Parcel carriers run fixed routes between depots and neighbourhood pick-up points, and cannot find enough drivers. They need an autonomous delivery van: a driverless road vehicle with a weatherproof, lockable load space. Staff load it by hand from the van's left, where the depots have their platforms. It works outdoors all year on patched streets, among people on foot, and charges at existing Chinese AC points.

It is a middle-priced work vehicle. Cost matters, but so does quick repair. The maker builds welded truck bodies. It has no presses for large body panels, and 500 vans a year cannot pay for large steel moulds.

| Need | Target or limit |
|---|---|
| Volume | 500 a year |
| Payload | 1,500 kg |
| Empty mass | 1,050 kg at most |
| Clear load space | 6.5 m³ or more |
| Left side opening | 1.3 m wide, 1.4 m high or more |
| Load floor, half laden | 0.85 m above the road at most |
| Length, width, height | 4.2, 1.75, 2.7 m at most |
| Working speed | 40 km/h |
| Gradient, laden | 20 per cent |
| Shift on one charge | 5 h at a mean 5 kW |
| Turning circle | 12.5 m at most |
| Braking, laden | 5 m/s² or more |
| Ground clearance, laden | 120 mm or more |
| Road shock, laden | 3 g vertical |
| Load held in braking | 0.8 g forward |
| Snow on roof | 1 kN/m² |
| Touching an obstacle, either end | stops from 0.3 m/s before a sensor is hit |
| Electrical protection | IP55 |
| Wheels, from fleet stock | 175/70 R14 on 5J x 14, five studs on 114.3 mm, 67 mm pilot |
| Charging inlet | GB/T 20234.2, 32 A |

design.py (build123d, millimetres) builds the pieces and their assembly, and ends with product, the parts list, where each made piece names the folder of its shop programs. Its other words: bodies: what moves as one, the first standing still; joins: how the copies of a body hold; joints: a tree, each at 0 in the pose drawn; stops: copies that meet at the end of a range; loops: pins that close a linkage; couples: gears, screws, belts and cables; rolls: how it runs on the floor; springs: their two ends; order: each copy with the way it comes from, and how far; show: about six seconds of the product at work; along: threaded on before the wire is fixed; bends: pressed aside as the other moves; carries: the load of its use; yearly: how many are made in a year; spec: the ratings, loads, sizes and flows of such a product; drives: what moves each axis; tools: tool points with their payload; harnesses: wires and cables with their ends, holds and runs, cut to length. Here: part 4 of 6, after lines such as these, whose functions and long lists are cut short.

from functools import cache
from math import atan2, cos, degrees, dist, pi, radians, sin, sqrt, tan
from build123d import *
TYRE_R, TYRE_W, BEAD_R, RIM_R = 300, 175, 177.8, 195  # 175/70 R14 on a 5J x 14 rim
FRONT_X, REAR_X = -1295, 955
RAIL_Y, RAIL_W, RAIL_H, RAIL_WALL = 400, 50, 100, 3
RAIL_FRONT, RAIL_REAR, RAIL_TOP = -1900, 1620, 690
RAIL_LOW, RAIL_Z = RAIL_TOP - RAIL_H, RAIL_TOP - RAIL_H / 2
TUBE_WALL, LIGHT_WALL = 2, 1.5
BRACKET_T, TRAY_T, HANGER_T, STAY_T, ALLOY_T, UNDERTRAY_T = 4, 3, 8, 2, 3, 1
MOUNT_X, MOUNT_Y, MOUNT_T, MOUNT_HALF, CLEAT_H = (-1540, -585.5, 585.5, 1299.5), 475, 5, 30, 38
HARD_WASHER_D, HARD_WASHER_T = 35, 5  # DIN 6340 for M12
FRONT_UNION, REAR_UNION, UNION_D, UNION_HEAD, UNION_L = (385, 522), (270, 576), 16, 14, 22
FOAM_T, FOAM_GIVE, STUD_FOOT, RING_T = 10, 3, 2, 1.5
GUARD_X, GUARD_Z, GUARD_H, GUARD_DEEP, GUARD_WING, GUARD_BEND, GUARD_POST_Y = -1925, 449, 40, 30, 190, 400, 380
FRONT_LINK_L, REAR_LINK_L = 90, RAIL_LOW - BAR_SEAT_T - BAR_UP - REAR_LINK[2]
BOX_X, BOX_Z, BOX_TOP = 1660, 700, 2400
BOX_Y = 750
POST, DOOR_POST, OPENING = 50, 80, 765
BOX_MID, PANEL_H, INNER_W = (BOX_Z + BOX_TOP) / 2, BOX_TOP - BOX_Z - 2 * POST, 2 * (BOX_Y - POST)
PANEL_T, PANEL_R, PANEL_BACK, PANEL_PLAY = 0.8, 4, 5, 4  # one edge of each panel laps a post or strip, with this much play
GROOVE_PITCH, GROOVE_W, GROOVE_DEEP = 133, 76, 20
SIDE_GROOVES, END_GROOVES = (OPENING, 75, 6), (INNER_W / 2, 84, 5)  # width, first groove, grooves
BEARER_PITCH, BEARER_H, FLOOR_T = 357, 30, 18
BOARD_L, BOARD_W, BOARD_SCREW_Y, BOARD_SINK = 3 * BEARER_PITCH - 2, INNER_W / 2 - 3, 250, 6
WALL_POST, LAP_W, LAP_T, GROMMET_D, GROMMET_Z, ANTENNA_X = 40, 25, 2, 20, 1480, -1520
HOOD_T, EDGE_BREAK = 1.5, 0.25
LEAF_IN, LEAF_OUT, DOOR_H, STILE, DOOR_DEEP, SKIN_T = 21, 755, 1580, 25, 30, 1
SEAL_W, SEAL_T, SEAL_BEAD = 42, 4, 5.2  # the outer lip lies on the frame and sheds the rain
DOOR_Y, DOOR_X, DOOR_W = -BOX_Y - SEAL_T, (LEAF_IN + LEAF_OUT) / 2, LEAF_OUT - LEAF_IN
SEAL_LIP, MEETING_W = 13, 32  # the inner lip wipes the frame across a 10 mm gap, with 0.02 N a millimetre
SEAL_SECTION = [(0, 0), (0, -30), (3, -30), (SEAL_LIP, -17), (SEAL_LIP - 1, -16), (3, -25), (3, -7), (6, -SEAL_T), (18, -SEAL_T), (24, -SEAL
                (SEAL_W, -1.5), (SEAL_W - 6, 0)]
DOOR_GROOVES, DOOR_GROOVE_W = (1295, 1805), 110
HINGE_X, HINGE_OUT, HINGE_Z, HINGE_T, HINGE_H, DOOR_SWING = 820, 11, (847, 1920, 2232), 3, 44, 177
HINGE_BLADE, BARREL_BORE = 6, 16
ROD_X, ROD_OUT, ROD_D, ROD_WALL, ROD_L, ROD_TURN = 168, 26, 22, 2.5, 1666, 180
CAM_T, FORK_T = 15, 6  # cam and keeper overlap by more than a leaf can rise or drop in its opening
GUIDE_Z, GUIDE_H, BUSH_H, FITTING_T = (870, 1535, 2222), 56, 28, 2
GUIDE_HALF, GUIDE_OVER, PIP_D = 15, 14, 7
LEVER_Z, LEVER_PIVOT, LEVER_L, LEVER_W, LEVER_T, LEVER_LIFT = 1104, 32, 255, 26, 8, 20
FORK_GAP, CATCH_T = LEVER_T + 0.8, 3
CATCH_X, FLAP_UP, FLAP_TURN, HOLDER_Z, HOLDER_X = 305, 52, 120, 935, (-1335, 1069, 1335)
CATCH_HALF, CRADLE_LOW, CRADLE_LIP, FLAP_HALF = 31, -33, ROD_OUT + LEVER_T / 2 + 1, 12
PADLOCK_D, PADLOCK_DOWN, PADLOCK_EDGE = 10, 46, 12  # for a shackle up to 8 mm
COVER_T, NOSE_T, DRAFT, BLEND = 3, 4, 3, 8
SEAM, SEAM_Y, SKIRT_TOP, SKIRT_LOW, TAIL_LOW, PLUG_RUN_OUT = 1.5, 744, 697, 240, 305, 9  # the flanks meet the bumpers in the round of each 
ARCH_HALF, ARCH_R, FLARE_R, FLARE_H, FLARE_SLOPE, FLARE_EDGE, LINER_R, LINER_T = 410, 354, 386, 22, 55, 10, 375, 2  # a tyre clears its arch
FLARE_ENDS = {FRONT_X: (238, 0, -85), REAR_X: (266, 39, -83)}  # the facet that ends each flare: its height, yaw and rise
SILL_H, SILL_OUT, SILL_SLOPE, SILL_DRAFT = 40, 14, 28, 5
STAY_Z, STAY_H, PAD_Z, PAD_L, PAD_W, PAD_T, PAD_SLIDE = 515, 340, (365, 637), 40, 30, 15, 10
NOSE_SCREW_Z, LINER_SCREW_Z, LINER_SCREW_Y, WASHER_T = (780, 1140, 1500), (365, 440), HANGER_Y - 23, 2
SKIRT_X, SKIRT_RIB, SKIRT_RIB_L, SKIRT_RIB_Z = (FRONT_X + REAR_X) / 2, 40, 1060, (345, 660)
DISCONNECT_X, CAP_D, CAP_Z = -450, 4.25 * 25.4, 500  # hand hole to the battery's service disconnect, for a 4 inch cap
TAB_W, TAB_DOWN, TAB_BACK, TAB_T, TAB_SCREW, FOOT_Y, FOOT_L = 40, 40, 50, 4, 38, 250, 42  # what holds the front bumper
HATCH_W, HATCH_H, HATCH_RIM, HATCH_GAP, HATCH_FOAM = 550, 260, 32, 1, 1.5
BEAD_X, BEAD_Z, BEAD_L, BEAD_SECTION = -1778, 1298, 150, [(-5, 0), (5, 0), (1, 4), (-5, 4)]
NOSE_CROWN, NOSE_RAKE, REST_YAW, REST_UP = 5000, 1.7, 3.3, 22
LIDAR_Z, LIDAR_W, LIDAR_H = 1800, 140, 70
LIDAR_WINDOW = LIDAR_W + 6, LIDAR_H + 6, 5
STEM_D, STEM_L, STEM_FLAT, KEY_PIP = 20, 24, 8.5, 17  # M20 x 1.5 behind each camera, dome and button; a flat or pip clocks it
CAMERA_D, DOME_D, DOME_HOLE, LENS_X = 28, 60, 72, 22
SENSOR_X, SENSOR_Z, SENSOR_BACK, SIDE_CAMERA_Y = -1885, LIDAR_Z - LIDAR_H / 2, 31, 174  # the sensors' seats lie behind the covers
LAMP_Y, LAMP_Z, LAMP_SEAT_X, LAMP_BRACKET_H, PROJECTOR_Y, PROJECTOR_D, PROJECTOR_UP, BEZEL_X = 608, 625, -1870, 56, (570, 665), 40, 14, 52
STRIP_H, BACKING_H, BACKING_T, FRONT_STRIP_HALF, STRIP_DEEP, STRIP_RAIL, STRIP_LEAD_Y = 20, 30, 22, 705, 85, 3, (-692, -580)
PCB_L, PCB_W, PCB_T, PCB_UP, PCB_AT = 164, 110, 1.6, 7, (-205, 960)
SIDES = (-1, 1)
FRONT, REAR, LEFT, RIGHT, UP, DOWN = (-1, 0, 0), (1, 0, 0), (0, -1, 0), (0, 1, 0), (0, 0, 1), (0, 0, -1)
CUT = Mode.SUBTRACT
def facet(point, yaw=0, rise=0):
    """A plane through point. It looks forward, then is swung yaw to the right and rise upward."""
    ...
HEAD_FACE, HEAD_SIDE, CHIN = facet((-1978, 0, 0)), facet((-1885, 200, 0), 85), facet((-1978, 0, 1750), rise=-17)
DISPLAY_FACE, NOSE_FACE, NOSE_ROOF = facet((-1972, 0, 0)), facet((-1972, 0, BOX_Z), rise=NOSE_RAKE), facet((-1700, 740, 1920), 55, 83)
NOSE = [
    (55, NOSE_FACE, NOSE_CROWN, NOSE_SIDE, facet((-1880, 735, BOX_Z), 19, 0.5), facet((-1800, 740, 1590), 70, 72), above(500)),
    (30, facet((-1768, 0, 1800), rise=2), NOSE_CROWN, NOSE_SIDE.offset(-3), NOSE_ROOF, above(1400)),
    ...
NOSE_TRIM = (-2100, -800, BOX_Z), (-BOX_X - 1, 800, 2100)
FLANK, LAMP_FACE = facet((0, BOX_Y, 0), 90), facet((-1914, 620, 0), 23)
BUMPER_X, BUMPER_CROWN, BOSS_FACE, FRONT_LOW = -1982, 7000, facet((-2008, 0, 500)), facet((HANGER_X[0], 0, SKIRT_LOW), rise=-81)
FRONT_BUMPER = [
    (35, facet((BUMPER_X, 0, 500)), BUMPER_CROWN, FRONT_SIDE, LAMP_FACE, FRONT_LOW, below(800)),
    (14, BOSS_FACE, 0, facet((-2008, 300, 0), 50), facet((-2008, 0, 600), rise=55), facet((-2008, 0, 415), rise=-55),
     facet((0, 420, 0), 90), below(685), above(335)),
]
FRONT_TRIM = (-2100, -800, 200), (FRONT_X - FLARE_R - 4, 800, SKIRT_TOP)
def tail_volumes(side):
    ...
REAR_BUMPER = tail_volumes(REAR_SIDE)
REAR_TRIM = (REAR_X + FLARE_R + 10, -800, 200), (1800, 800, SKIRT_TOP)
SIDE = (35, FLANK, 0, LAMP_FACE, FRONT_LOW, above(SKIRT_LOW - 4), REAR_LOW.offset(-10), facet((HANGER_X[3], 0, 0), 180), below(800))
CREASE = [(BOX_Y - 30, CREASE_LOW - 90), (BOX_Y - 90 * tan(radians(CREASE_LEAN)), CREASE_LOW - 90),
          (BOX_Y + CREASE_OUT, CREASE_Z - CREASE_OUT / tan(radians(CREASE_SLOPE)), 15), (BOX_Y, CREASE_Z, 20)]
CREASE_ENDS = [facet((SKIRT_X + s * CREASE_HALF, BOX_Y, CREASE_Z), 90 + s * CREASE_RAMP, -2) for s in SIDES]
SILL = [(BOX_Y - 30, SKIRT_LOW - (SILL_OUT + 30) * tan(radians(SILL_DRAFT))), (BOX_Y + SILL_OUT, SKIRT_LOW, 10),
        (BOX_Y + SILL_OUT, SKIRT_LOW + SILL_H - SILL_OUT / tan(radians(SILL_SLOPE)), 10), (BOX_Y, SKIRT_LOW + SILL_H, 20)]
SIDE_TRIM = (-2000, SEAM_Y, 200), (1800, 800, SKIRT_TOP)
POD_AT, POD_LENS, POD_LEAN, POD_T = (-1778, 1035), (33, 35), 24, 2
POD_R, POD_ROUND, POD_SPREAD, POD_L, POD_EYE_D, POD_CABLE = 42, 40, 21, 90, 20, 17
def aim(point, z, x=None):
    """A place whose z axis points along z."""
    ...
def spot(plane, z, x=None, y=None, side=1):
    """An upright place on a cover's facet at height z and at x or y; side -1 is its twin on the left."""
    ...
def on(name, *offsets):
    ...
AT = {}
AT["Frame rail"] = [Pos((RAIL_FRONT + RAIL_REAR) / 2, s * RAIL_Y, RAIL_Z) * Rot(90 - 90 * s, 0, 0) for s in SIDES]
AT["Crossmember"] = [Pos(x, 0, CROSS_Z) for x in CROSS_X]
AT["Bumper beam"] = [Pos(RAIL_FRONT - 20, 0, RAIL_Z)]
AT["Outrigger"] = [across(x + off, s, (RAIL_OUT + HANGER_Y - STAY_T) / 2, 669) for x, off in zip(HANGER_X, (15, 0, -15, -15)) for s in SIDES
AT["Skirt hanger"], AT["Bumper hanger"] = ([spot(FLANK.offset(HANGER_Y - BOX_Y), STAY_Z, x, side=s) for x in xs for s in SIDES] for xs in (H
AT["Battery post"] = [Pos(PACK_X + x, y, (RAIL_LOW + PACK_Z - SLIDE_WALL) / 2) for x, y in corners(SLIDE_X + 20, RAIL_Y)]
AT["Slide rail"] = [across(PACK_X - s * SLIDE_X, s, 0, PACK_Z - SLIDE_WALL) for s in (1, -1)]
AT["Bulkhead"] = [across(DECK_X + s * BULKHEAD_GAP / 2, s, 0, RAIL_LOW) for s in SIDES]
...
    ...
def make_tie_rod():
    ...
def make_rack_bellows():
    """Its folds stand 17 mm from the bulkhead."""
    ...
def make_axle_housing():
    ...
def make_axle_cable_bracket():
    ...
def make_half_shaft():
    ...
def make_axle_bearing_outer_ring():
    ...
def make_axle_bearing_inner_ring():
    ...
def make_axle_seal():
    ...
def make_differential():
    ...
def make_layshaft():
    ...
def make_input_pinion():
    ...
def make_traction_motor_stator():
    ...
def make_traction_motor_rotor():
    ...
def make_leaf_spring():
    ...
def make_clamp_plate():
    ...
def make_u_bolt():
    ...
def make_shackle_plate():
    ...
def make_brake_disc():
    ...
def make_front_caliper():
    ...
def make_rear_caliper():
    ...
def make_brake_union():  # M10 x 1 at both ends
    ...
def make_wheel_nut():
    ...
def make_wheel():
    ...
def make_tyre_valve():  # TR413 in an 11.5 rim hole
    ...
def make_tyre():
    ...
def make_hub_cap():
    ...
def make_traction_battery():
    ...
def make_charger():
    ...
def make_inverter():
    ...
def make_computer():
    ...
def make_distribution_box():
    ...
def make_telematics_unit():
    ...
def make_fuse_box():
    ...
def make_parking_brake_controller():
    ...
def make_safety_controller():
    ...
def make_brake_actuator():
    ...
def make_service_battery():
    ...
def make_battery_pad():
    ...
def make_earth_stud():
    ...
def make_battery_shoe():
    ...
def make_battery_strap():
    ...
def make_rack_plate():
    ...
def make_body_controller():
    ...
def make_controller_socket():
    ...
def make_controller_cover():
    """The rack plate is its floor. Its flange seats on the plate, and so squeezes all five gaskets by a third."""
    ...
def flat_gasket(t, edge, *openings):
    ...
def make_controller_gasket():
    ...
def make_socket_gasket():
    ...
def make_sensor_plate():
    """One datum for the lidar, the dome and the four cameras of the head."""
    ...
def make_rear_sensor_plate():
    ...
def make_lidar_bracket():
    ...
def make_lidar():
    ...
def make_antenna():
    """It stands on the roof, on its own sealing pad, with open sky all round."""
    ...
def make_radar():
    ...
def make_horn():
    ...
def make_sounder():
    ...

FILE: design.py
def make_drip_hood(edge=EDGE_BREAK):
    with BuildPart() as hood:
        folded([(-52, 1), (-52, 16), (10, 16), (10, 0), (40, 0)], HOOD_T, 2, 858, Plane.YZ)
        brush(hood.part, edge)
    return hood.part


def corrugation(width, first, count):
    """Points along a wall panel's inner face; a side panel ends in its last groove."""
    points = [(PANEL_PLAY, -PANEL_T)]
    for k in range(count):
        middle, half = first + k * GROOVE_PITCH, GROOVE_W / 2
        groove = [(-half, 0), (GROOVE_DEEP - half, -GROOVE_DEEP), (half - GROOVE_DEEP, -GROOVE_DEEP), (half, 0)]
        points += [(middle + y, z - PANEL_T) for y, z in groove[:4 if middle + half < width else 2]]
    return points + [(width, points[-1][1])]


def wall_panel(grooves, *pierced):
    with BuildPart() as panel:
        folded(corrugation(*grooves), PANEL_T, PANEL_R, PANEL_H / 2, Plane.YZ)
        if pierced:
            holes(*pierced, 5)
    return panel.part


def make_front_left_panel():
    return wall_panel(SIDE_GROOVES, "Front left panel", "Holder rivet", 5.2)


def make_rear_left_panel():
    return wall_panel(SIDE_GROOVES, "Rear left panel", "Holder rivet", 5.2)


def make_side_panel():
    return wall_panel(SIDE_GROOVES)


def make_end_panel():
    return wall_panel(END_GROOVES)


def make_grommet_panel():
    return wall_panel(END_GROOVES, "Grommet panel", "Grommet", GROMMET_D)


def make_grommet(t):
    r = GROMMET_D / 2
    with BuildPart() as grommet:
        turned([(2.2, 3), (r + 3, 3, 2), (r + 3, 0), (r, 0), (r, -t), (r + 2, -t), (r, -t - 3), (2.2, -t - 3)])
    return grommet.part


def make_mount_plate():
    with BuildPart() as channel:
        folded(both_halves([(-MOUNT_HALF, BEARER_H - 3), (-MOUNT_HALF, 0)]), MOUNT_T, MOUNT_T, MOUNT_HALF, Plane.YZ)
        rounds(14, 0, MOUNT_T, mode=CUT)
    return channel.part


def make_body_pad():
    with BuildPart() as pad:
        turned([(6.5, 0), (25, 0), (25, BOX_Z - RAIL_TOP), (6.5, BOX_Z - RAIL_TOP)])
    return pad.part


def make_rail_strip():
    with BuildPart() as strip:
        Box(2 * RAIL_REAR, 40, BOX_Z - RAIL_TOP)
    return strip.part


def make_floor_board():
    with BuildPart() as board:
        block(BOARD_L / 2, BOARD_W / 2, (-FLOOR_T, 0), 6)
        with Locations(*BOARD_SCREWS):
            CounterBoreHole(4, 8, BOARD_SINK)
    return board.part


def make_nose_bracket():
    with BuildPart() as angle:
        folded([(0, -36), (0, 0), (-45 * cos(radians(DRAFT)), -45 * sin(radians(DRAFT)))], STAY_T, STAY_T, 385)
        holes("Nose bracket", "Nose screw", 3.8, 8)
    return angle.part


def make_nose_rest():
    drop, lean = AT["Nose rest"][0].position.Z - RAIL_Z - 40, tan(radians(NOSE_RAKE))
    with BuildPart() as angle:
        folded([(14 * lean, 14), (-drop * lean, -drop), (48, -drop)], STAY_T, STAY_T, 20)
        rounds(3.8, -5, 1, plane=facet((0, 0, 0), rise=NOSE_RAKE), mode=CUT)
    return angle.part


def make_reflector():
    with BuildPart() as reflector:
        block(70, 21, (0, 4), 4)
        chamfer(reflector.edges().group_by(Axis.Z)[-1], 1.5)
    return reflector.part


def make_door_holder():
    """Its lips close behind the bulb of the stud when the door is wide open."""
    with BuildPart() as holder:
        block(25, 42, (0, FITTING_T), 8)
        turned([(0, 0), (22, 0), (20, 40, 3), (14, 40), (10, 36.5), (10, 34.5), (13, 31.5), (13, 22), (0, 22)])
        holes("Door holder", "Holder rivet", 5.2, 3)
    return holder.part


def make_door_switch():
    with BuildPart() as switch:
        turned([(0, -POST - 4), (3.95, -POST - 4), (3.95, 0), (6.5, 0), (6.5, 14, 2), (0, 14)])
    return switch.part


# ------------------------------------------------------------------ doors
def door_skin(name, edge):
    half, lip = DOOR_H / 2 - STILE - SKIN_T, DOOR_GROOVE_W / 2
    grooves = [(z - BOX_MID + y, depth - SKIN_T) for z in DOOR_GROOVES for y, depth in ((-lip, 0), (-15, -GROOVE_DEEP), (15, -GROOVE_DEEP), (lip, 0))]
    with BuildPart() as skin:
        folded([(-half, -15), (-half, -SKIN_T), *grooves, (half, -SKIN_T), (half, -15)], SKIN_T, SKIN_T, DOOR_W / 2 - STILE, Plane.YZ)
        holes(name, "Door bolt", 6.6, 6)
        holes(name, AT["Door rivet"] + AT["Flap rivet"], 5.1, 6)
        brush(skin.part, edge)
    return skin.part


def make_front_door_skin(edge=EDGE_BREAK):
    return door_skin("Front door skin", edge)


def make_rear_door_skin(edge=EDGE_BREAK):
    return door_skin("Rear door skin", edge)

def make_lock_stile():
    with BuildPart() as stile:
        tube(Plane.XY, STILE, DOOR_DEEP, LIGHT_WALL, DOOR_H, 2)
    return stile.part


def make_hinge_stile():
    with BuildPart() as stile:
        tube(Plane.XY, STILE, DOOR_DEEP, TUBE_WALL, DOOR_H, 2.5)
    return stile.part


def make_door_rail():
    with BuildPart() as rail:
        tube(Plane.YZ, DOOR_DEEP, STILE, LIGHT_WALL, DOOR_W - 2 * STILE, 2)
    return rail.part


def make_meeting_strip():
    with BuildPart() as strip:
        tube(Plane.XY, MEETING_W, 20, LIGHT_WALL, PANEL_H - 6, 2)
    return strip.part


def seal(length, start, end):
    """A length of the door seal; start and end are 1 where it is mitred."""
    with BuildPart() as strip:
        plate(SEAL_SECTION, -length, length, Plane.YZ)
        plate([(-length / 2 + start, -1), (length / 2 - end, -1), (length / 2 + 50 * end, 50), (-length / 2 - 50 * start, 50)], -30, 1, mode=Mode.INTERSECT)
    return strip.part


def make_upright_seal():
    return seal(DOOR_H, 1, 1)


def make_cross_seal():
    return seal(DOOR_W, 1, 1)


def make_sill_seal():
    return seal(DOOR_W, 1, 0)


def make_header_seal():
    return seal(DOOR_W, 0, 1)


def make_hinge_bracket():
    half, foot = HINGE_H / 2 + 2 + HINGE_T, -HINGE_OUT - SEAL_T
    with BuildPart() as bracket:
        folded([(-half, 13), (-half, foot), (half, foot), (half, 13)], HINGE_T, HINGE_T, 17, Plane.YZ)
        plate(both_halves([(17, foot - 1), (17, 13, 12)]), -half, half, Plane.XZ, Mode.INTERSECT)
        rounds(10.1, -half, half, plane=Plane.XZ, mode=CUT)
    return bracket.part


def make_hinge_strap():
    root, half = -2, HINGE_H / 2 - 1
    with BuildPart() as strap:
        plate([(root, -half), (root, half), (-85, half, 50), (-165, 13, 11), (-165, -13, 11), (-85, -half, 50)], -HINGE_OUT, HINGE_BLADE - HINGE_OUT)
        rounds(2 * HINGE_OUT, -HINGE_H / 2, HINGE_H / 2, plane=Plane.XZ)
        rounds(BARREL_BORE, -HINGE_H / 2, HINGE_H / 2, plane=Plane.XZ, mode=CUT)
    return strap.part


def make_hinge_bush():
    r, half = BARREL_BORE / 2 + 0.04, HINGE_H / 2
    with BuildPart() as bush:
        turned([(5.1, -half - 2), (10, -half - 2), (10, -half), (r, -half), (r, half), (r - 0.5, half + 0.6), (5.1, half + 0.6)])
    return bush.part


def make_clevis_pin(grip):
    with BuildPart() as pin:
        turned([(0, 3), (8, 3, 1), (8, 0), (5, 0), (5, -grip), (4, -grip), (4, -grip - 1.05), (5, -grip - 1.05), (5, -grip - 3), (4, -grip - 4), (0, -grip - 4)])
    return pin.part


def make_locking_rod():
    return round_tube(ROD_D, ROD_WALL, ROD_L)


def make_cam():
    """The finger draws the door in behind the keeper; the heel stops the rod half a turn on."""
    with BuildPart() as cam:
        plate([(-28, -4, 3), (-10, -11, 8), (0, -24, 8), (24, -24, 3), (24, -16), (12.5, -16, 2), (12.5, 12.5, 10), (-7, 12.5, 6), (-12, 5.9), (-28, 5.9, 4)],
              -CAM_T / 2, CAM_T / 2, Plane.XZ)
        rounds(8, -CAM_T, CAM_T, plane=Plane.XZ, mode=CUT)  # drains the rod
    return cam.part


def make_keeper():
    foot = -ROD_OUT - SEAL_T
    with BuildPart() as keeper:
        plate([(-70, foot), (-31, foot), (-31, 6, 3), (-15, 6, 2), (-15, 16, 1), (-46, 16, 10)], -CAM_T / 2, CAM_T / 2, Plane.XZ)
    return keeper.part


def make_rod_collar():
    with BuildPart() as collar:
        rounds(32, 0, FITTING_T)
        rounds(ROD_D + 0.3, 0, FITTING_T, mode=CUT)
    return collar.part


def guide(name, high):
    with BuildPart() as strap:
        folded(both_halves([(-41, 0), (-GUIDE_HALF, 0), (-GUIDE_HALF, ROD_OUT + GUIDE_OVER)]), FITTING_T, 4, high / 2)
        rounds(PIP_D, ROD_OUT, 2 * ROD_OUT, {(0, s * (high - BUSH_H) / 2) for s in SIDES}, mode=CUT)
        holes(name, "Door bolt", 7, 4)
    return strap.part


def make_end_guide():
    return guide("End guide", GUIDE_H)


def make_middle_guide():
    return guide("Middle guide", BUSH_H)


def make_rod_saddle():
    """Its tongues lock into the liner, and the liner's pip into the guide."""
    with BuildPart() as saddle:
        block(GUIDE_HALF, BUSH_H / 2, (-ROD_OUT, 0))
        block(GUIDE_HALF, 5.9, (0, 4))
        block(ROD_D / 2 + 0.2, 6, (0, 4), mode=CUT)
        rounds(ROD_D + 0.4, -BUSH_H, BUSH_H, plane=Plane.XZ, mode=CUT)
    return saddle.part


def make_rod_liner():
    with BuildPart() as liner:
        plate(both_halves([(GUIDE_HALF, 0), (GUIDE_HALF, GUIDE_OVER, 4)]), -BUSH_H / 2, BUSH_H / 2, Plane.XZ)
        rounds(PIP_D - 0.2, GUIDE_OVER, GUIDE_OVER + FITTING_T)
        block(GUIDE_HALF, 6, (0, 4), mode=CUT)
        rounds(ROD_D + 0.4, -BUSH_H, BUSH_H, plane=Plane.XZ, mode=CUT)
    return liner.part


def make_lever_lug():
    """A fork on a hub. The lever's heel reaches the rod through the slot between its cheeks."""
    rod = [(-LEVER_PIVOT, 0)]
    with BuildPart() as fork:
        plate([(-LEVER_PIVOT, -22), (16, -16, 12), (16, 16, 12), (-LEVER_PIVOT, 22)], -FORK_GAP / 2 - FORK_T, FORK_GAP / 2 + FORK_T)
        rounds(ROD_D + 8, -22, 22, rod, Plane.XZ)
        block((-LEVER_PIVOT, LEVER_PIVOT), 30, FORK_GAP / 2, mode=CUT)
        rounds(ROD_D + 0.3, -30, 30, rod, Plane.XZ, CUT)
        rounds(10.3, -ROD_D, ROD_D, mode=CUT)
    return fork.part


def make_hand_lever():
    """Its heel meets the rod when it is lifted clear of the cradle."""
    with BuildPart() as lever:
        plate([(-17.6, -LEVER_W / 2), (LEVER_L, -LEVER_W / 2, 5), (LEVER_L, LEVER_W / 2, 5), (-17.6, LEVER_W / 2)], -LEVER_T / 2, LEVER_T / 2)
        rounds(10.3, -LEVER_T, LEVER_T, mode=CUT)
    return lever.part


def make_lever_grip():
    with BuildPart() as grip:
        block((-86, 4), LEVER_W / 2 + 3, LEVER_T / 2 + 3)
        fillet(grip.edges(), 2.5)
        block((-86, 0), LEVER_W / 2 - 0.4, LEVER_T / 2 - 0.1, mode=CUT)
    return grip.part


def make_catch_plate():
    """The lever drops into its cradle. The padlock's eye stands just behind the flap, and their two holes share one axis."""
    shelf, lip = -LEVER_W / 2, CRADLE_LIP
    with BuildPart() as base:
        plate(both_halves([(CATCH_HALF, -48, 8), (CATCH_HALF, 10, 20), (12, FLAP_UP + 12, 9)]), 0, CATCH_T)
        plate([(CRADLE_LOW, CATCH_T), (shelf, CATCH_T), (shelf, lip), (-1, lip), (4, lip + 4, 2), (4, lip + 10, 3), (CRADLE_LOW, lip + 10)], -FORK_T / 2, FORK_T / 2, Plane.YZ)
        block(FLAP_HALF, (-PADLOCK_DOWN - PADLOCK_EDGE, CRADLE_LOW + 12), (lip + 10 - BRACKET_T, lip + 10), 6)
        rounds(PADLOCK_D, lip, lip + 10, [(0, -PADLOCK_DOWN)], mode=CUT)
        holes("Catch plate", AT["Door rivet"] + AT["Flap rivet"], 5.2, CATCH_T + 1)
    return base.part


def make_catch_flap():
    hole = -FLAP_UP - PADLOCK_DOWN
    with BuildPart() as flap:
        folded([(FLAP_HALF, FITTING_T), (19 - FLAP_UP, FITTING_T), (19 - FLAP_UP, 41), (hole - PADLOCK_EDGE, 41)], FITTING_T, FITTING_T, FLAP_HALF, Plane.YZ)
        block(FLAP_HALF, (hole - PADLOCK_EDGE, FLAP_HALF), 50, 9, Mode.INTERSECT)
        rounds(8, 0, 50, mode=CUT)
        rounds(PADLOCK_D, 0, 50, [(0, hole)], mode=CUT)
    return flap.part


def make_flap_rivet():
    """Its shoulder clamps the catch plate to the door and leaves the flap free."""
    grip, neck = CATCH_T + SKIN_T, FITTING_T + 0.5
    with BuildPart() as rivet:
        turned([(0, neck + 3), (5, neck + 3, 3), (7, neck), (3.85, neck), (3.85, 0), (2.5, 0), (2.5, -grip), (4.4, -grip), (3, -grip - 3, 3), (0, -grip - 3)])
    return rivet.part


def make_door_stud():
    with BuildPart() as stud:
        block(22, 31, (0, CATCH_T), 8)
        turned([(0, 0), (14, 0), (14, 8), (8, 14), (8, 22), (12, 26, 2), (12, 35.5, 7), (0, 35.5)])
        holes("Door stud", "Door rivet", 5.1, CATCH_T + 1)
    return stud.part


def make_switch_magnet():
    with BuildPart() as tab:
        block(9, 32, (0, 8), 3)
    return tab.part


# ------------------------------------------------------------------ formed covers
def swell(inset, radius, face, crown, *facets):
    """One rounded volume of a cover, inset from its outer skin. Facets stand on both sides of the van."""
    flip = lambda v: (v.X, -v.Y, v.Z)
    with BuildPart() as volume:
        if crown:
            with Locations(face.offset(-crown)):
                Cylinder(crown - inset, 5000, rotation=(90, 0, 0))
            split(bisect_by=face.offset(-500), keep=Keep.TOP)
        else:
            plate(both_halves([(2500, -2500), (2500, 2500)]), -500, -inset, face)
        for plane in facets:
            split(bisect_by=plane.offset(-inset), keep=Keep.BOTTOM)
            if abs(plane.z_dir.Y) > 0.001:
                split(bisect_by=Plane(flip(plane.origin), z_dir=flip(plane.z_dir)).offset(-inset), keep=Keep.BOTTOM)
        fillet([e for e in volume.edges() if face.to_local_coords(e.center()).Z > -499], radius - inset)
    return volume.part


def valleys(part):
    """The sharp hollow edges where two volumes meet."""
    return [edge for edge, n in edge_normals(part) if n[0].dot(n[-1]) < 0.9995 and part.solid().is_inside(edge @ 0.5 + (n[0] - n[-1]).normalized())]


def formed(swells, trim, inset, beyond=0):
    """The solid that a cover's volumes make together, cut off beyond its trim lines."""
    with BuildPart() as solid:
        for volume in swells:
            add(swell(inset, *volume))
        block(*[(low - beyond, high + beyond) for low, high in zip(*trim)], mode=Mode.INTERSECT)
        if len(swells) > 1:
            fillet(valleys(solid.part), BLEND + inset)
    return solid.part


def shell(name, swells, trim, t=COVER_T):
    home = AT[name][0].inverse()
    add(home * formed(swells, trim, 0))
    add(home * formed(swells, trim, t, 5), mode=CUT)
    pierce(name)


def bumper_shell(name, swells, trim):
    """A bumper ends at the seams of the flanks."""
    shell(name, swells, trim)
    block(1000, SEAM_Y - SEAM, 1000, mode=Mode.INTERSECT)


STEMS = AT["Stop button"] + AT["Key switch"] + AT["Ultrasonic sensor"]
# The covers grow more than the frame in the sun: they have 9 mm holes, and slide under their washers.
# The two screws beside the camera pods have close holes, and locate the nose; its tabs locate the front bumper.
COVER_PINS = AT["Nose washer"][1:5:3]

LAMP_HOLES = {y: [spot(LAMP_FACE, LAMP_Z, y=y, side=s) for s in SIDES] for y in (*PROJECTOR_Y, LAMP_Y)}
COVER_HOLES = [([p for p in AT["Nose washer"] + STAY_FEET + BUMPER_FEET + STEP_FEET if p not in COVER_PINS], 9), (COVER_PINS, 5),
               (AT["Lamp screw"][:4] + AT["Lamp screw"][8:], 6), (STEMS, STEM_D + 0.5), (on("Key switch", Pos(0, KEY_PIP)), 4.2), (AT["Hatch nut"], 7), (CAMERA_HOLES, CAMERA_D + 7),
               (on("Side window", Pos(-LENS_X, 0), Pos(LENS_X, 0)), 35), (AT["Charging inlet"] + on("Camera pod", Pos(POD_CABLE, 0)), 50),
               *((places, 25 if y == LAMP_Y else 50) for y, places in LAMP_HOLES.items()), (AT["Tail lamp"], 32), (STRIP_LEADS[1:], 14)]
HATCH_OPENING = rounded(HATCH_W - 2 * HATCH_RIM, HATCH_H - 2 * HATCH_RIM, 20)
# Routed along x, the way the nose slides on: the middle of each opening, its shape and its depth
NOSE_OPENINGS = {"lidar window": (spot(HEAD_FACE, LIDAR_Z, y=0), outline(rounded(*LIDAR_WINDOW)), NOSE_T + 1),
                 "dome hole": (spot(HEAD_FACE, DOME_HOLES[0].position.Z - 2, y=0), Circle(DOME_HOLE / 2), 32),
                 "hatch opening": (AT["Hatch gasket"][0], outline(HATCH_OPENING), NOSE_T + 1)}


def pierce(name):
    for places, d in COVER_HOLES:
        holes(name, places, d, NOSE_T + 1)


def make_nose():
    with BuildPart() as nose:
        shell("Nose", NOSE, NOSE_TRIM, NOSE_T)
        for place, shape, depth in NOSE_OPENINGS.values():
            windows("Nose", [place], shape, depth)
    return nose.part


def make_nose_bead():
    with BuildPart() as bead:
        plate(BEAD_SECTION, -BEAD_L / 2, BEAD_L / 2, Plane.YZ)
    return bead.part


def make_service_hatch(edge=EDGE_BREAK):
    """Fuses, controller, service battery and brake reservoir are reached through it."""
    with BuildPart() as hatch:
        block(HATCH_W / 2, HATCH_H / 2, (0, ALLOY_T), 25)
        for places, d in (("Hatch screw", 6.5), ("Lamp screw", 5.5), ("Display", 32)):
            holes("Service hatch", places, d, ALLOY_T + 1)
        brush(hatch.part, edge)
    return hatch.part


HATCH_GASKET = HATCH_FOAM, rounded(HATCH_W - 38, HATCH_H - 38, 30), HATCH_OPENING
GASKET_HOLE, GASKET_EDGE = rounded(LIDAR_W - 2 * FOAM_GIVE, LIDAR_H - 2 * FOAM_GIVE, 2), rounded(290, LIDAR_H + 18, 8)
GASKET_CAMERAS, DOME_GASKET = [(place.position.Y, 0) for place in CAMERA_HOLES[:2]], (DOME_HOLE + 16, DOME_D - 2 * FOAM_GIVE)


def make_hatch_gasket():
    return flat_gasket(*HATCH_GASKET)


def make_lidar_gasket():
    """The lidar and the two front cameras squeeze its 12 mm rim by a quarter."""
    with BuildPart() as gasket:
        add(flat_gasket(FOAM_T, GASKET_EDGE, GASKET_HOLE))
        rounds(CAMERA_D - 2 * FOAM_GIVE, 0, FOAM_T, GASKET_CAMERAS, mode=CUT)
    return gasket.part


def make_dome_gasket():
    with BuildPart() as gasket:
        rounds(DOME_GASKET[0], 0, FOAM_T)
        rounds(DOME_GASKET[1], 0, FOAM_T, mode=CUT)
    return gasket.part


def make_inspection_cap():
    r = CAP_D / 2
    with BuildPart() as cap:
        turned([(0, 3), (r + 7, 3, 2), (r + 7, 0), (r, 0), (r, -COVER_T), (r + 1.5, -COVER_T), (r - 1, -10), (r - 5, -10), (r - 5, 0), (0, 0)])
        block(25, 3, (3, 14), 2)  # to pull it out by
    return cap.part


def make_nose_closure():
    """Keeps the rain on the box's front wall out of the nose; drawn as it sits, squeezed by 30%."""
    edge = [(-z - PANEL_T, min(y, INNER_W / 2 - 2)) for y, z in [(0, -PANEL_T), *corrugation(*END_GROOVES)[1:]]]
    roof = Plane(seen_from("Nose closure", [Location(NOSE_ROOF)])[0])
    with BuildPart() as closure:
        plate(edge + [(-30, edge[-1][1]), (-30, 0)], -100, 150)
        split(bisect_by=roof.offset(-NOSE_T), keep=Keep.BOTTOM)
        split(bisect_by=roof.offset(-NOSE_T - 2 * FOAM_T), keep=Keep.TOP)
        mirror(about=Plane.XZ)
    return closure.part


def make_front_bumper():
    with BuildPart() as bumper:
        bumper_shell("Front bumper", FRONT_BUMPER, FRONT_TRIM)
        holes("Front bumper", [aim(STRIP_LEADS[0].position, FRONT)], 12, -15, -40)  # for the contact strip's lead
    return bumper.part


def make_rear_bumper():
    with BuildPart() as bumper:
        bumper_shell("Rear bumper", REAR_BUMPER, REAR_TRIM)
        holes("Rear bumper", DOME_HOLES[1:], DOME_HOLE, 5)
    return bumper.part


def make_bumper_tab():
    """One leg is bonded to the bumper's skin, and the other lies on the bumper beam."""
    with BuildPart() as tab:
        plate([(0, 0), (TAB_DOWN, 0), (TAB_DOWN, TAB_T), (TAB_T, TAB_T), (TAB_T, TAB_BACK), (0, TAB_BACK)], -TAB_W / 2, TAB_W / 2, Plane.YZ)
        holes("Bumper tab", TAB_FEET, 6, TAB_T + 1)
    return tab.part


def pod_solid(inset, beyond=0):
    spread = radians(POD_SPREAD)
    shoulder = POD_R - inset * (1 / cos(spread) - tan(spread))
    with BuildPart() as cone:
        turned([(0, -inset), (shoulder, -inset, POD_ROUND - inset), (shoulder + (POD_L - inset) * tan(spread), -POD_L), (0, -POD_L)])
    with BuildPart() as solid:
        add(POD_TIP * Rot(0, 0, 90) * cone.part)
        split(bisect_by=Plane.XY.offset(-beyond), keep=Keep.TOP)
    return solid.part


def make_camera_pod():
    with BuildPart() as pod:
        add(pod_solid(0))
        add(pod_solid(POD_T, 2), mode=CUT)
        holes("Camera pod", AT["Pod camera"][:1], POD_EYE_D + 0.5, POD_T + 1)
    return pod.part


def flare(x, inset):
    """The raised lip round a wheel arch of the right flank; it turns in again at the opening."""
    low, yaw, rise = FLARE_ENDS[x]
    heights = (-2 * FLARE_H, FLARE_H - inset)
    opening = [(ARCH_R + (h + BOX_Y - SEAM_Y) * tan(radians(DRAFT)) + inset / cos(radians(DRAFT)), h) for h in heights]
    slope = [(FLARE_R - h / tan(radians(FLARE_SLOPE)) - inset / sin(radians(FLARE_SLOPE)), h) for h in heights]
    with BuildPart() as whole:
        turned(opening + slope[::-1])
    with BuildPart() as lip:
        add(aim((x, BOX_Y, TYRE_R), RIGHT, DOWN) * whole.part)
        split(bisect_by=facet((x, BOX_Y + SILL_OUT, low), 90 + yaw, rise).offset(-inset), keep=Keep.BOTTOM)
        fillet([edge for edge in lip.edges() if edge.center().Y > BOX_Y + heights[0] + 1], FLARE_EDGE - inset)
    return lip.part


def moulding(section, inset, *ends):
    """A raised band between the wheel arches; its section runs upward, and out under the flank's skin."""
    top = section[-1][1] + 40
    with BuildPart() as band:
        with BuildSketch(Plane.YZ.offset(FRONT_X)):
            add(outline(section + [(BOX_Y - 3, top), (BOX_Y - 30, top)]))
            if inset:
                offset(amount=-inset, kind=Kind.INTERSECTION)
        extrude(amount=REAR_X - FRONT_X)
        for plane in ends:
            split(bisect_by=plane.offset(-inset), keep=Keep.BOTTOM)
        arch_openings()
    return band.part


def arch_openings():
    rounds(2 * (ARCH_R + FLARE_EDGE), 0, 2 * BOX_Y, [(x, -TYRE_R) for x in FLARE_ENDS], ALONG_Y, CUT)


def flank(side, inset, beyond=0):
    """The solid that a flank's volumes make together, cut off beyond its trim lines."""
    with BuildPart() as solid:
        add(swell(inset, *SIDE))
        arch_openings()
        add([flare(x, inset) for x in FLARE_ENDS])
        block(3000, (SEAM_Y - PLUG_RUN_OUT, 1000), 1000, mode=Mode.INTERSECT)
        fillet([edge for edge in valleys(solid.part) if edge.bounding_box().max.Y > SEAM_Y - COVER_T], BLEND + inset)
        add([moulding(CREASE, inset, *CREASE_ENDS), moulding(SILL, inset)])
        add(formed(tail_volumes(FLANK), ((REAR_X + FLARE_R - 20, *REAR_TRIM[0][1:]), REAR_TRIM[1]), inset, beyond))
        block(*[(low - beyond, high + beyond) for low, high in zip(*SIDE_TRIM)], mode=Mode.INTERSECT)
        if side < 0:
            mirror(about=Plane.XZ, mode=Mode.REPLACE)
    return solid.part


def skirt(name, side):
    home = AT[name][0].inverse()
    add(home * flank(side, 0))
    add(home * flank(side, COVER_T, 5), mode=CUT)
    pierce(name)


def make_left_skirt():
    with BuildPart() as panel:
        skirt("Left skirt", -1)
    return panel.part


def make_right_skirt():
    with BuildPart() as panel:
        skirt("Right skirt", 1)
        holes("Right skirt", "Inspection cap", CAP_D, COVER_T + 1)
    return panel.part


def make_skirt_pad():
    with BuildPart() as pad:
        block(PAD_L / 2, PAD_W / 2, (-PAD_T, 0))
        rounds(3.8, -PAD_T, 0, mode=CUT)
    return pad.part


def make_skirt_rib():
    with BuildPart() as rib:
        tube(Plane.YZ, SKIRT_RIB, SKIRT_RIB, COVER_T, SKIRT_RIB_L, 4)
    return rib.part


def make_wheel_liner():
    with BuildPart() as liner:
        folded(both_halves([(LINER_R, 30), (LINER_R, 175), (165, 385)]), LINER_T, 50, 125, Plane.XZ.offset(125))
        holes("Wheel liner", "Liner screw", 6, 4)
    return liner.part


# ------------------------------------------------------------------ lamps and sensors
def make_ultrasonic_sensor():
    with BuildPart() as sensor:
        turned([(0, -STEM_L), (STEM_D / 2, -STEM_L), (STEM_D / 2, 0), (19, 0), (15, 7, 2), (8, 7), (8, 6), (0, 6)])
    return sensor.part


BEZEL = rounded(86, 68, 8)


def projectors(piece, lenses, d=PROJECTOR_D, mode=Mode.ADD):
    """The barrels of a headlamp, from their lenses back to the bracket."""
    for lens in lenses:
        rounds(d, lens.position.X - LAMP_SEAT_X, 0, plane=Plane(seen_from(piece, [lens])[0]), mode=mode)


def headlamp(name, k):
    face = Plane(seen_from(name, LAMP_FACES)[k])
    adjusters = [(0, -26), (0, 26)]
    with BuildPart() as housing:
        plate(rounded(212, 84, 12), 0, 11, face)
        windows(name, AT["Headlamp bezel"][2 * k:2 * k + 2], Pos(0, 0, 5) * outline(BEZEL), 5)
        projectors(name, AT["Headlamp lens"][2 * k:2 * k + 2])
        rounds(SOCKET_D["Superseal"], -12, face.origin.Z + 5)
        rounds(10, 11, 13, adjusters, face)  # two screws aim the beam 3 degrees each way, in height and sideways
        rounds(5, 8, 13, adjusters, face, CUT)
        fittings(name)
    return housing.part


def make_left_headlamp():
    return headlamp("Left headlamp", 0)


def make_right_headlamp():
    return headlamp("Right headlamp", 1)


def make_headlamp_bezel():
    with BuildPart() as bezel:
        plate(BEZEL, 0, 12)
        block(37, 28, (2, 12), 5, CUT)
        projectors("Headlamp bezel", AT["Headlamp lens"][:1], PROJECTOR_D + 2, CUT)
    return bezel.part


def make_headlamp_lens():
    with BuildPart() as lens:
        turned([(0, 0), (PROJECTOR_D / 2 - 2, 0), (10, 7, 12), (0, 7)])
    return lens.part


def make_tail_lamp():
    corner = BOX_Y - AT["Tail lamp"][1].position.Y
    with BuildPart() as lamp:
        plate([(-90, 0), (corner + 0.5, 0, 20), (corner + 0.5, -140), (corner + 4, -138), (corner + 8, 10, 28), (-86, 10)], -32, 32, Plane.XZ)
        rounds(30, -STEM_L, 0)
        add(seen_from("Tail lamp", "Reversing lens")[0] * make_reversing_lens(), mode=CUT)
        fittings("Tail lamp")
    return lamp.part


def make_reversing_lens():
    with BuildPart() as lens:
        block(30, 24, (0, 3), 6)
    return lens.part


def make_display():
    with BuildPart() as display:
        block(HATCH_W / 2 - 24, HATCH_H / 2 - 4, (0, 10), 20)
        block(225, 112, (9, 10), 8, CUT)
        rounds(30, -STEM_L, 0)
        fittings("Display")
    return display.part


def make_charging_inlet():  # GB/T 20234.2 inlet under its cap
    with BuildPart() as inlet:
        block(45, 45, (0, 10), 10)
        turned([(0, -40), (24, -40), (24, 0), (35, 0), (35, 22, 5), (0, 22)])
        fittings("Charging inlet")
    return inlet.part


def flatted_stem():
    rounds(STEM_D, -STEM_L, 0)
    block((STEM_FLAT, STEM_D), STEM_D, (-STEM_L, 0), mode=CUT)


def make_camera():
    top = SENSOR_BACK + 10
    with BuildPart() as camera:
        turned([(0, 0), (CAMERA_D / 2, 0), (CAMERA_D / 2, top, 2), (9, top), (9, top - 2), (5, top + 1, 6), (0, top + 1)])
        flatted_stem()
    return camera.part


def make_pod_camera():
    """Its shoulder is bonded inside the pod, and its lens lies flush with the skin."""
    eye = POD_EYE_D / 2
    with BuildPart() as camera:
        turned([(0, -STEM_L), (eye + 3, -STEM_L), (eye + 3, -POD_T), (eye, -POD_T), (eye, 0), (eye - 2, 0), (eye - 2, -1), (3, 0.3, 8), (0, 0.3)])
    return camera.part


def make_side_camera():
    with BuildPart() as camera:
        block(40, 19, (0, 14), 8)
        rounds(22, 13, 14, [(s * LENS_X, 0) for s in SIDES], mode=CUT)
        flatted_stem()
    return camera.part


def make_side_window():
    with BuildPart() as pane:
        block(57, 23, (0, COVER_T), 8)
    return pane.part


def make_dome_lidar():
    top = SENSOR_BACK + 38
    with BuildPart() as dome:
        turned([(0, 0), (DOME_D / 2, 0), (DOME_D / 2, top, 27), (0, top)])
        flatted_stem()
    return dome.part


def make_key_switch():
    with BuildPart() as switch:
        turned([(0, 0), (22, 0), (22, 3), (13, 4), (13, 12, 2), (0, 12)])
        block(1, 5, (4, 12), mode=CUT)
        rounds(STEM_D, -STEM_L, 0)
        rounds(4, -3, 0, [(0, KEY_PIP)])
    return switch.part


def make_stop_button():
    with BuildPart() as button:
        turned([(0, 0), (24, 0), (24, 3), (11, 4), (11, 12), (20, 12), (20, 22, 6), (0, 24)])
        rounds(STEM_D, -STEM_L, 0)
    return button.part


def make_strip_backing():
    """Hard foam that fills the room between the guard beam and the bumper's skin, and carries the contact strip's push."""
    knee, half = spot(STRIP_BACK, 0, GUARD_X - GUARD_DEEP / 2).position.Y, GUARD_TIP[1]
    tip, home = (half - knee) * tan(radians(GUARD_YAW)), AT["Strip backing"][0].inverse()
    with BuildPart() as backing:
        plate(both_halves([(knee, 0, GUARD_BEND + GUARD_DEEP / 2), (half, tip), (half, -100)]), -BACKING_H / 2, BACKING_H / 2)
        add(home * formed(FRONT_BUMPER, FRONT_TRIM, COVER_T), mode=Mode.INTERSECT)
    return backing.part


def make_front_contact_strip():
    """A foam cushion across the outside of the bumper. It leads the lidar by 90 mm and gives 60: the van stops in 56 from 0.4 m/s."""
    place, face, front = AT["Front contact strip"][0], LAMP_FACE.offset(STRIP_DEEP), BOSS_FACE.origin.X - STRIP_DEEP
    home, x = place.inverse(), place.position.X
    corner, tip = spot(face, 0, front).position.Y, spot(face, 0, y=FRONT_STRIP_HALF).position.X
    with BuildPart() as strip:
        plate(both_halves([(corner, front - x, 60), (FRONT_STRIP_HALF, tip - x, 20), (FRONT_STRIP_HALF, 120, 20)]), -22, 22)
        fillet(strip.edges().filter_by(Plane.XY), 12)
        add(home * formed(FRONT_BUMPER, FRONT_TRIM, 0), mode=CUT)
        rounds(10, -STEM_L, BACKING_T + 14, plane=Plane(home * aim(STRIP_LEADS[0].position, FRONT)))
    return strip.part


def make_rear_contact_strip():
    """A foam cushion on a rail. It leads the dome by 72 mm and gives 60: the van stops in 56 from 0.4 m/s."""
    with BuildPart() as strip:
        plate(both_halves([(STRIP_H / 2, 0), (STRIP_H / 2, STRIP_RAIL), (22, 10), (22, STRIP_DEEP, 16)]), -600, 600, Plane.YZ)
        plate(both_halves([(600, 0), (600, 20), (520, STRIP_DEEP + 1)]), -30, 30, Plane.XZ, Mode.INTERSECT)
        rounds(10, -STEM_L, 0, plane=Plane(seen_from("Rear contact strip", STRIP_LEADS)[1]))
        holes("Rear contact strip", "Bumper washer", 6, STRIP_RAIL)
        holes("Rear contact strip", "Bumper washer", 16, 0, -STRIP_DEEP)
    return strip.part


# ------------------------------------------------------------------ standard parts
# Across the flats, and the heights of head, nut and lock nut
HEXAGONS = {6: (10, 4, 5.2, 7), 8: (13, 5.3, 6.8, 9.2), 10: (16, 6.4, 8.4, 11.4), 12: (18, 7.5, 10.8, 14.9), 14: (21, 8.8, 12.8, 17), 16: (24, 10, 14.8, 19.1)}


@cache
def make_bolt(d, length):
    with BuildPart() as bolt:
        hexagon(HEXAGONS[d][0], 0, HEXAGONS[d][1])
        rounds(d, -length, 0)
    return bolt.part


@cache
def make_nut(d, locking=True):
    flats, _, high, collar = HEXAGONS[d]
    with BuildPart() as nut:
        hexagon(flats, 0, high)
        if locking:
            turned([(0, high), (0.47 * flats, high), (0.4 * flats, collar), (0, collar)])
        rounds(d, 0, 20, mode=CUT)
    return nut.part


def make_thin_nut(d):
    with BuildPart() as nut:
        hexagon(1.5 * d, 0, d / 2)
        rounds(d, 0, d, mode=CUT)
    return nut.part


@cache
def make_button_screw(d, length):
    head = {5: 9.5, 6: 10.5}[d] / 2
    with BuildPart() as screw:
        turned([(0, -length), (d / 2, -length), (d / 2, 0), (head, 0), (0.9 * head, 0.25 * d, 1), (0.42 * head, 0.55 * d), (0, 0.55 * d)])
        hexagon(d - 2, 0.2 * d, d, CUT)
    return screw.part


@cache
def make_pan_screw(d, length):
    with BuildPart() as screw:
        turned([(0, -length), (d / 2, -length), (d / 2, 0), (0.94 * d, 0), (0.94 * d, 0.8 * d, 0.35 * d), (0, 0.8 * d)])
        block(0.45 * d, 0.1 * d, (0.4 * d, d), mode=CUT)
        block(0.1 * d, 0.45 * d, (0.4 * d, d), mode=CUT)
    return screw.part


@cache
def make_large_washer():
    with BuildPart() as washer:
        turned([(2.65, 0), (7.5, 0), (7.5, WASHER_T), (2.65, WASHER_T)])
    return washer.part


@cache
def make_hard_washer():
    with BuildPart() as washer:
        turned([(6.5, 0), (HARD_WASHER_D / 2, 0), (HARD_WASHER_D / 2, HARD_WASHER_T), (6.5, HARD_WASHER_T)])
    return washer.part


def make_rivet_nut(grip):
    with BuildPart() as nut:
        turned([(2.7, 1), (5, 1), (5, 0), (3.5, 0), (3.5, -grip), (4.8, -grip), (3.5, -grip - 2), (3.5, -grip - 8), (2.5, -grip - 8), (2.5, -grip - 2), (2.7, -grip - 2)])
    return nut.part


def make_rivet(grip):
    with BuildPart() as rivet:
        turned([(0, 3), (3, 3, 3), (4.4, 0), (2.5, 0), (2.5, -grip), (4.4, -grip), (3, -grip - 3, 3), (0, -grip - 3)])
    return rivet.part


@cache
def make_e_clip():
    with BuildPart() as clip:
        turned([(4, 0), (8, 0), (8, 1), (4, 1)])
        block((-8, 0), 3.4, (0, 1), mode=CUT)
    return clip.part


def make_standoff():
    with BuildPart() as standoff:
        turned([(1.5, 0), (2.1, 0), (2.1, ALLOY_T + PCB_UP), (1.5, ALLOY_T + PCB_UP)])
    return standoff.part


if __name__ == "__main__":
    def placed(name, piece):
        return [place * piece for place in AT[name]]

    assembly = Compound(children=[
        *placed("Frame rail", make_frame_rail()),  # Frame rail
        *placed("Crossmember", make_crossmember()),  # Crossmember
        *placed("Bumper beam", make_bumper_beam()),  # Bumper beam
        *placed("Outrigger", make_outrigger()),  # Outrigger
        *placed("Skirt hanger", make_skirt_hanger()),  # Skirt hanger
        *placed("Bumper hanger", make_bumper_hanger()),  # Bumper hanger
        *placed("Battery post", make_battery_post()),  # Battery post
        *placed("Slide rail", make_slide_rail()),  # Slide rail
        *placed("Bulkhead", make_bulkhead()),  # Bulkhead
        *placed("Bulkhead deck", make_bulkhead_deck()),  # Bulkhead deck
        *placed("Bulkhead web", make_bulkhead_web()),  # Bulkhead web
        *placed("Web grommet", make_grommet(TRAY_T)),  # Web grommet
        *placed("Hose bracket", make_hose_bracket()),  # Hose bracket
        *placed("Damper bracket", make_damper_bracket()),  # Damper bracket
        *placed("Spring hanger", make_spring_hanger()),  # Spring hanger
        *placed("Shackle tube", make_shackle_tube()),  # Shackle tube
        *placed("Bump stop pedestal", make_bump_stop_pedestal()),  # Bump stop pedestal
        *placed("Bump stop plate", make_bump_stop_plate()),  # Bump stop plate
        *placed("Bump stop", make_bump_stop()),  # Bump stop
        *placed("Body cleat", make_body_cleat()),  # Body cleat
        *placed("Power tray", make_power_tray()),  # Power tray
        *placed("Front tray", make_front_tray()),  # Front tray
        *placed("Mast tube", make_mast_tube()),  # Mast tube
        *placed("Mast plate", make_mast_plate()),  # Mast plate
        *placed("Stay lug", make_stay_lug()),  # Stay lug
        *placed("Stay washer", make_hard_washer()),  # Stay washer
        *placed("Stay bolt", make_bolt(12, 40)),  # Stay bolt
        *placed("Stay nut", make_nut(12)),  # Stay nut
        *placed("Guard beam", make_guard_beam()),  # Guard beam
        *placed("Bumper stay", make_bumper_stay()),  # Bumper stay
        *placed("Guard post", make_guard_post()),  # Guard post
        *placed("Rear beam", make_rear_beam()),  # Rear beam
        *placed("Rear beam post", make_rear_beam_post()),  # Rear beam post
        *placed("Bumper rest", make_bumper_rest()),  # Bumper rest
        *placed("Headlamp bracket", make_headlamp_bracket()),  # Headlamp bracket
        *placed("Safety plate", make_safety_plate()),  # Safety plate
        *placed("Cable hanger", make_cable_hanger()),  # Cable hanger
        *placed("Cable tab", make_cable_tab()),  # Cable tab
        *placed("Left lower wishbone", make_left_lower_wishbone()),  # Left lower wishbone
        *placed("Right lower wishbone", make_right_lower_wishbone()),  # Right lower wishbone
        *placed("Upper wishbone", make_upper_wishbone()),  # Upper wishbone
        *placed("Pivot bush", make_pivot_bush()),  # Pivot bush
        *placed("Shackle bush", make_shackle_bush()),  # Shackle bush
        *placed("Pivot sleeve", make_pivot_sleeve()),  # Pivot sleeve
        *placed("Pivot shim", make_pivot_shim()),  # Pivot shim
        *placed("Camber bush", make_camber_bush()),  # Camber bush
        *placed("Shackle sleeve", make_shackle_sleeve()),  # Shackle sleeve
        *placed("Pivot bolt", make_bolt(16, 380)),  # Pivot bolt
        *placed("Pivot nut", make_nut(16)),  # Pivot nut
        *placed("Ball joint", make_ball_joint()),  # Ball joint
        *placed("Ball stud", make_ball_stud()),  # Ball stud
        *placed("Ball joint bolt", make_bolt(10, 30)),  # Ball joint bolt
        *placed("Tie rod", make_tie_rod()),  # Tie rod
        *placed("Tie rod stud", make_tie_rod_stud()),  # Tie rod stud
        *placed("Ball stud nut", make_nut(16)),  # Ball stud nut
        *placed("Tie rod nut", make_nut(12)),  # Tie rod nut
        *placed("Hub bearing", make_hub_bearing()),  # Hub bearing
        *placed("Front hub", make_front_hub()),  # Front hub
        *placed("Left knuckle", make_left_knuckle()),  # Left knuckle
        *placed("Right knuckle", make_right_knuckle()),  # Right knuckle
        *placed("Hub bolt", make_bolt(10, 30)),  # Hub bolt
        *placed("Front damper", make_front_damper()),  # Front damper
        *placed("Rear damper", make_rear_damper()),  # Rear damper
        *placed("Front damper rod", make_front_damper_rod()),  # Front damper rod
        *placed("Rear damper rod", make_rear_damper_rod()),  # Rear damper rod
        *placed("Coil spring", make_coil_spring()),  # Coil spring
        *placed("Spring aid", make_spring_aid()),  # Spring aid
        *placed("Lower damper bolt", make_bolt(12, 70)),  # Lower damper bolt
        *placed("Lower damper nut", make_nut(12)),  # Lower damper nut
        *placed("Upper damper bolt", make_bolt(12, 70)),  # Upper damper bolt
        *placed("Upper damper nut", make_nut(12)),  # Upper damper nut
        *placed("Front roll bar", make_front_roll_bar()),  # Front roll bar
        *placed("Rear roll bar", make_rear_roll_bar()),  # Rear roll bar
        *placed("Bar seat", make_bar_seat()),  # Bar seat
        *placed("Bar bush", make_bar_bush()),  # Bar bush
        *placed("Bar clamp", make_bar_clamp()),  # Bar clamp
        *placed("Bar bolt", make_bolt(10, 16)),  # Bar bolt
        *placed("Front drop link", make_drop_link(FRONT_LINK_L)),  # Front drop link
        *placed("Rear drop link", make_drop_link(REAR_LINK_L)),  # Rear drop link
        *placed("Link bolt", make_bolt(12, 70)),  # Link bolt
        *placed("Link nut", make_nut(12)),  # Link nut
        *placed("Bar end nut", make_nut(12)),  # Bar end nut
        *placed("Steering housing", make_steering_housing()),  # Steering housing
        *placed("Steering rack", make_steering_rack()),  # Steering rack
        *placed("Steering pinion", make_steering_pinion()),  # Steering pinion
        *placed("Steering worm", make_steering_worm()),  # Steering worm
        *placed("Steering motor stator", make_steering_motor_stator()),  # Steering motor stator
        *placed("Steering motor rotor", make_steering_motor_rotor()),  # Steering motor rotor
        *placed("Steering motor screw", make_button_screw(6, 16)),  # Steering motor screw
        *placed("Steering bolt", make_bolt(10, 25)),  # Steering bolt
        *placed("Rack bellows", make_rack_bellows()),  # Rack bellows
        *placed("Axle housing", make_axle_housing()),  # Axle housing
        *placed("Half shaft", make_half_shaft()),  # Half shaft
        *placed("Axle bearing outer ring", make_axle_bearing_outer_ring()),  # Axle bearing outer ring
        *placed("Axle bearing inner ring", make_axle_bearing_inner_ring()),  # Axle bearing inner ring
        *placed("Axle seal", make_axle_seal()),  # Axle seal
        *placed("Differential", make_differential()),  # Differential
        *placed("Layshaft", make_layshaft()),  # Layshaft
        *placed("Input pinion", make_input_pinion()),  # Input pinion
        *placed("Traction motor stator", make_traction_motor_stator()),  # Traction motor stator
        *placed("Traction motor rotor", make_traction_motor_rotor()),  # Traction motor rotor
        *placed("Motor bolt", make_bolt(10, 30)),  # Motor bolt
        *placed("Axle cable bracket", make_axle_cable_bracket()),  # Axle cable bracket
        *placed("Bracket bolt", make_bolt(8, 16)),  # Bracket bolt
        *placed("Cable clamp", make_cable_clamp()),  # Cable clamp
        *placed("Clamp screw", make_button_screw(6, 16)),  # Clamp screw
        *placed("Clamp nut", make_nut(6)),  # Clamp nut
        *placed("Leaf spring", make_leaf_spring()),  # Leaf spring
        *placed("Clamp plate", make_clamp_plate()),  # Clamp plate
        *placed("U bolt", make_u_bolt()),  # U bolt
        *placed("U bolt nut", make_nut(12)),  # U bolt nut
        *placed("Shackle plate", make_shackle_plate()),  # Shackle plate
        *placed("Leaf bolt", make_bolt(14, 110)),  # Leaf bolt
        *placed("Leaf nut", make_nut(14)),  # Leaf nut
        *placed("Brake disc", make_brake_disc()),  # Brake disc
        *placed("Front caliper", make_front_caliper()),  # Front caliper
        *placed("Rear caliper", make_rear_caliper()),  # Rear caliper
        *placed("Caliper bolt", make_bolt(12, 30)),  # Caliper bolt
        *placed("Brake union", make_brake_union()),  # Brake union
        *placed("Union nut", make_thin_nut(UNION_D)),  # Union nut
        *placed("Wheel", make_wheel()),  # Wheel
        *placed("Tyre", make_tyre()),  # Tyre
        *placed("Wheel nut", make_wheel_nut()),  # Wheel nut
        *placed("Tyre valve", make_tyre_valve()),  # Tyre valve
        *placed("Hub cap", make_hub_cap()),  # Hub cap
        *placed("Traction battery", make_traction_battery()),  # Traction battery
        *placed("Undertray", make_undertray()),  # Undertray
        *placed("Battery bolt", make_bolt(10, 25)),  # Battery bolt
        *placed("Charger", make_charger()),  # Charger
        *placed("Distribution box", make_distribution_box()),  # Distribution box
        *placed("Inverter", make_inverter()),  # Inverter
        *placed("Brake actuator", make_brake_actuator()),  # Brake actuator
        *placed("Battery shoe", make_battery_shoe()),  # Battery shoe
        *placed("Service battery", make_service_battery()),  # Service battery
        *placed("Tray bolt", make_bolt(8, 16)),  # Tray bolt
        *placed("Battery strap", make_battery_strap()),  # Battery strap
        *placed("Battery pad", make_battery_pad()),  # Battery pad
        *placed("Strap bolt", make_button_screw(6, 16)),  # Strap bolt
        *placed("Strap nut", make_nut(6)),  # Strap nut
        *placed("Earth stud", make_earth_stud()),  # Earth stud
        *placed("Terminal nut", make_nut(8)),  # Terminal nut
        *placed("Rack plate", make_rack_plate()),  # Rack plate
        *placed("Rack screw", make_pan_screw(6.3, 25)),  # Rack screw
        *placed("Computer", make_computer()),  # Computer
        *placed("Telematics unit", make_telematics_unit()),  # Telematics unit
        *placed("Fuse box", make_fuse_box()),  # Fuse box
        *placed("Parking brake controller", make_parking_brake_controller()),  # Parking brake controller
        *placed("Safety controller", make_safety_controller()),  # Safety controller
        *placed("Unit screw", make_button_screw(6, 16)),  # Unit screw

        *placed("Controller cover", make_controller_cover()),  # Controller cover
        *placed("Body controller", make_body_controller()),  # Body controller
        *placed("Standoff", make_standoff()),  # Standoff
        *placed("Board screw", make_pan_screw(3, 6)),  # Board screw
        *placed("Controller socket", make_controller_socket()),  # Controller socket
        *placed("Socket gasket", make_socket_gasket()),  # Socket gasket
        *placed("Controller gasket", make_controller_gasket()),  # Controller gasket
        *placed("Controller screw", make_pan_screw(4.8, 13)),  # Controller screw
        *placed("Lidar bracket", make_lidar_bracket()),  # Lidar bracket
        *placed("Sensor plate", make_sensor_plate()),  # Sensor plate
        *placed("Rear sensor plate", make_rear_sensor_plate()),  # Rear sensor plate
        *placed("Mast bolt", make_button_screw(6, 16)),  # Mast bolt
        *placed("Mast nut", make_nut(6)),  # Mast nut
        *placed("Lidar", make_lidar()),  # Lidar
        *placed("Lidar screw", make_button_screw(6, 16)),  # Lidar screw
        *placed("Antenna", make_antenna()),  # Antenna
        *placed("Radar", make_radar()),  # Radar
        *placed("Rivet nut", make_rivet_nut(RAIL_WALL)),  # Rivet nut
        *placed("Radar screw", make_button_screw(5, 16)),  # Radar screw
        *placed("Horn", make_horn()),  # Horn
        *placed("Sounder", make_sounder()),  # Sounder
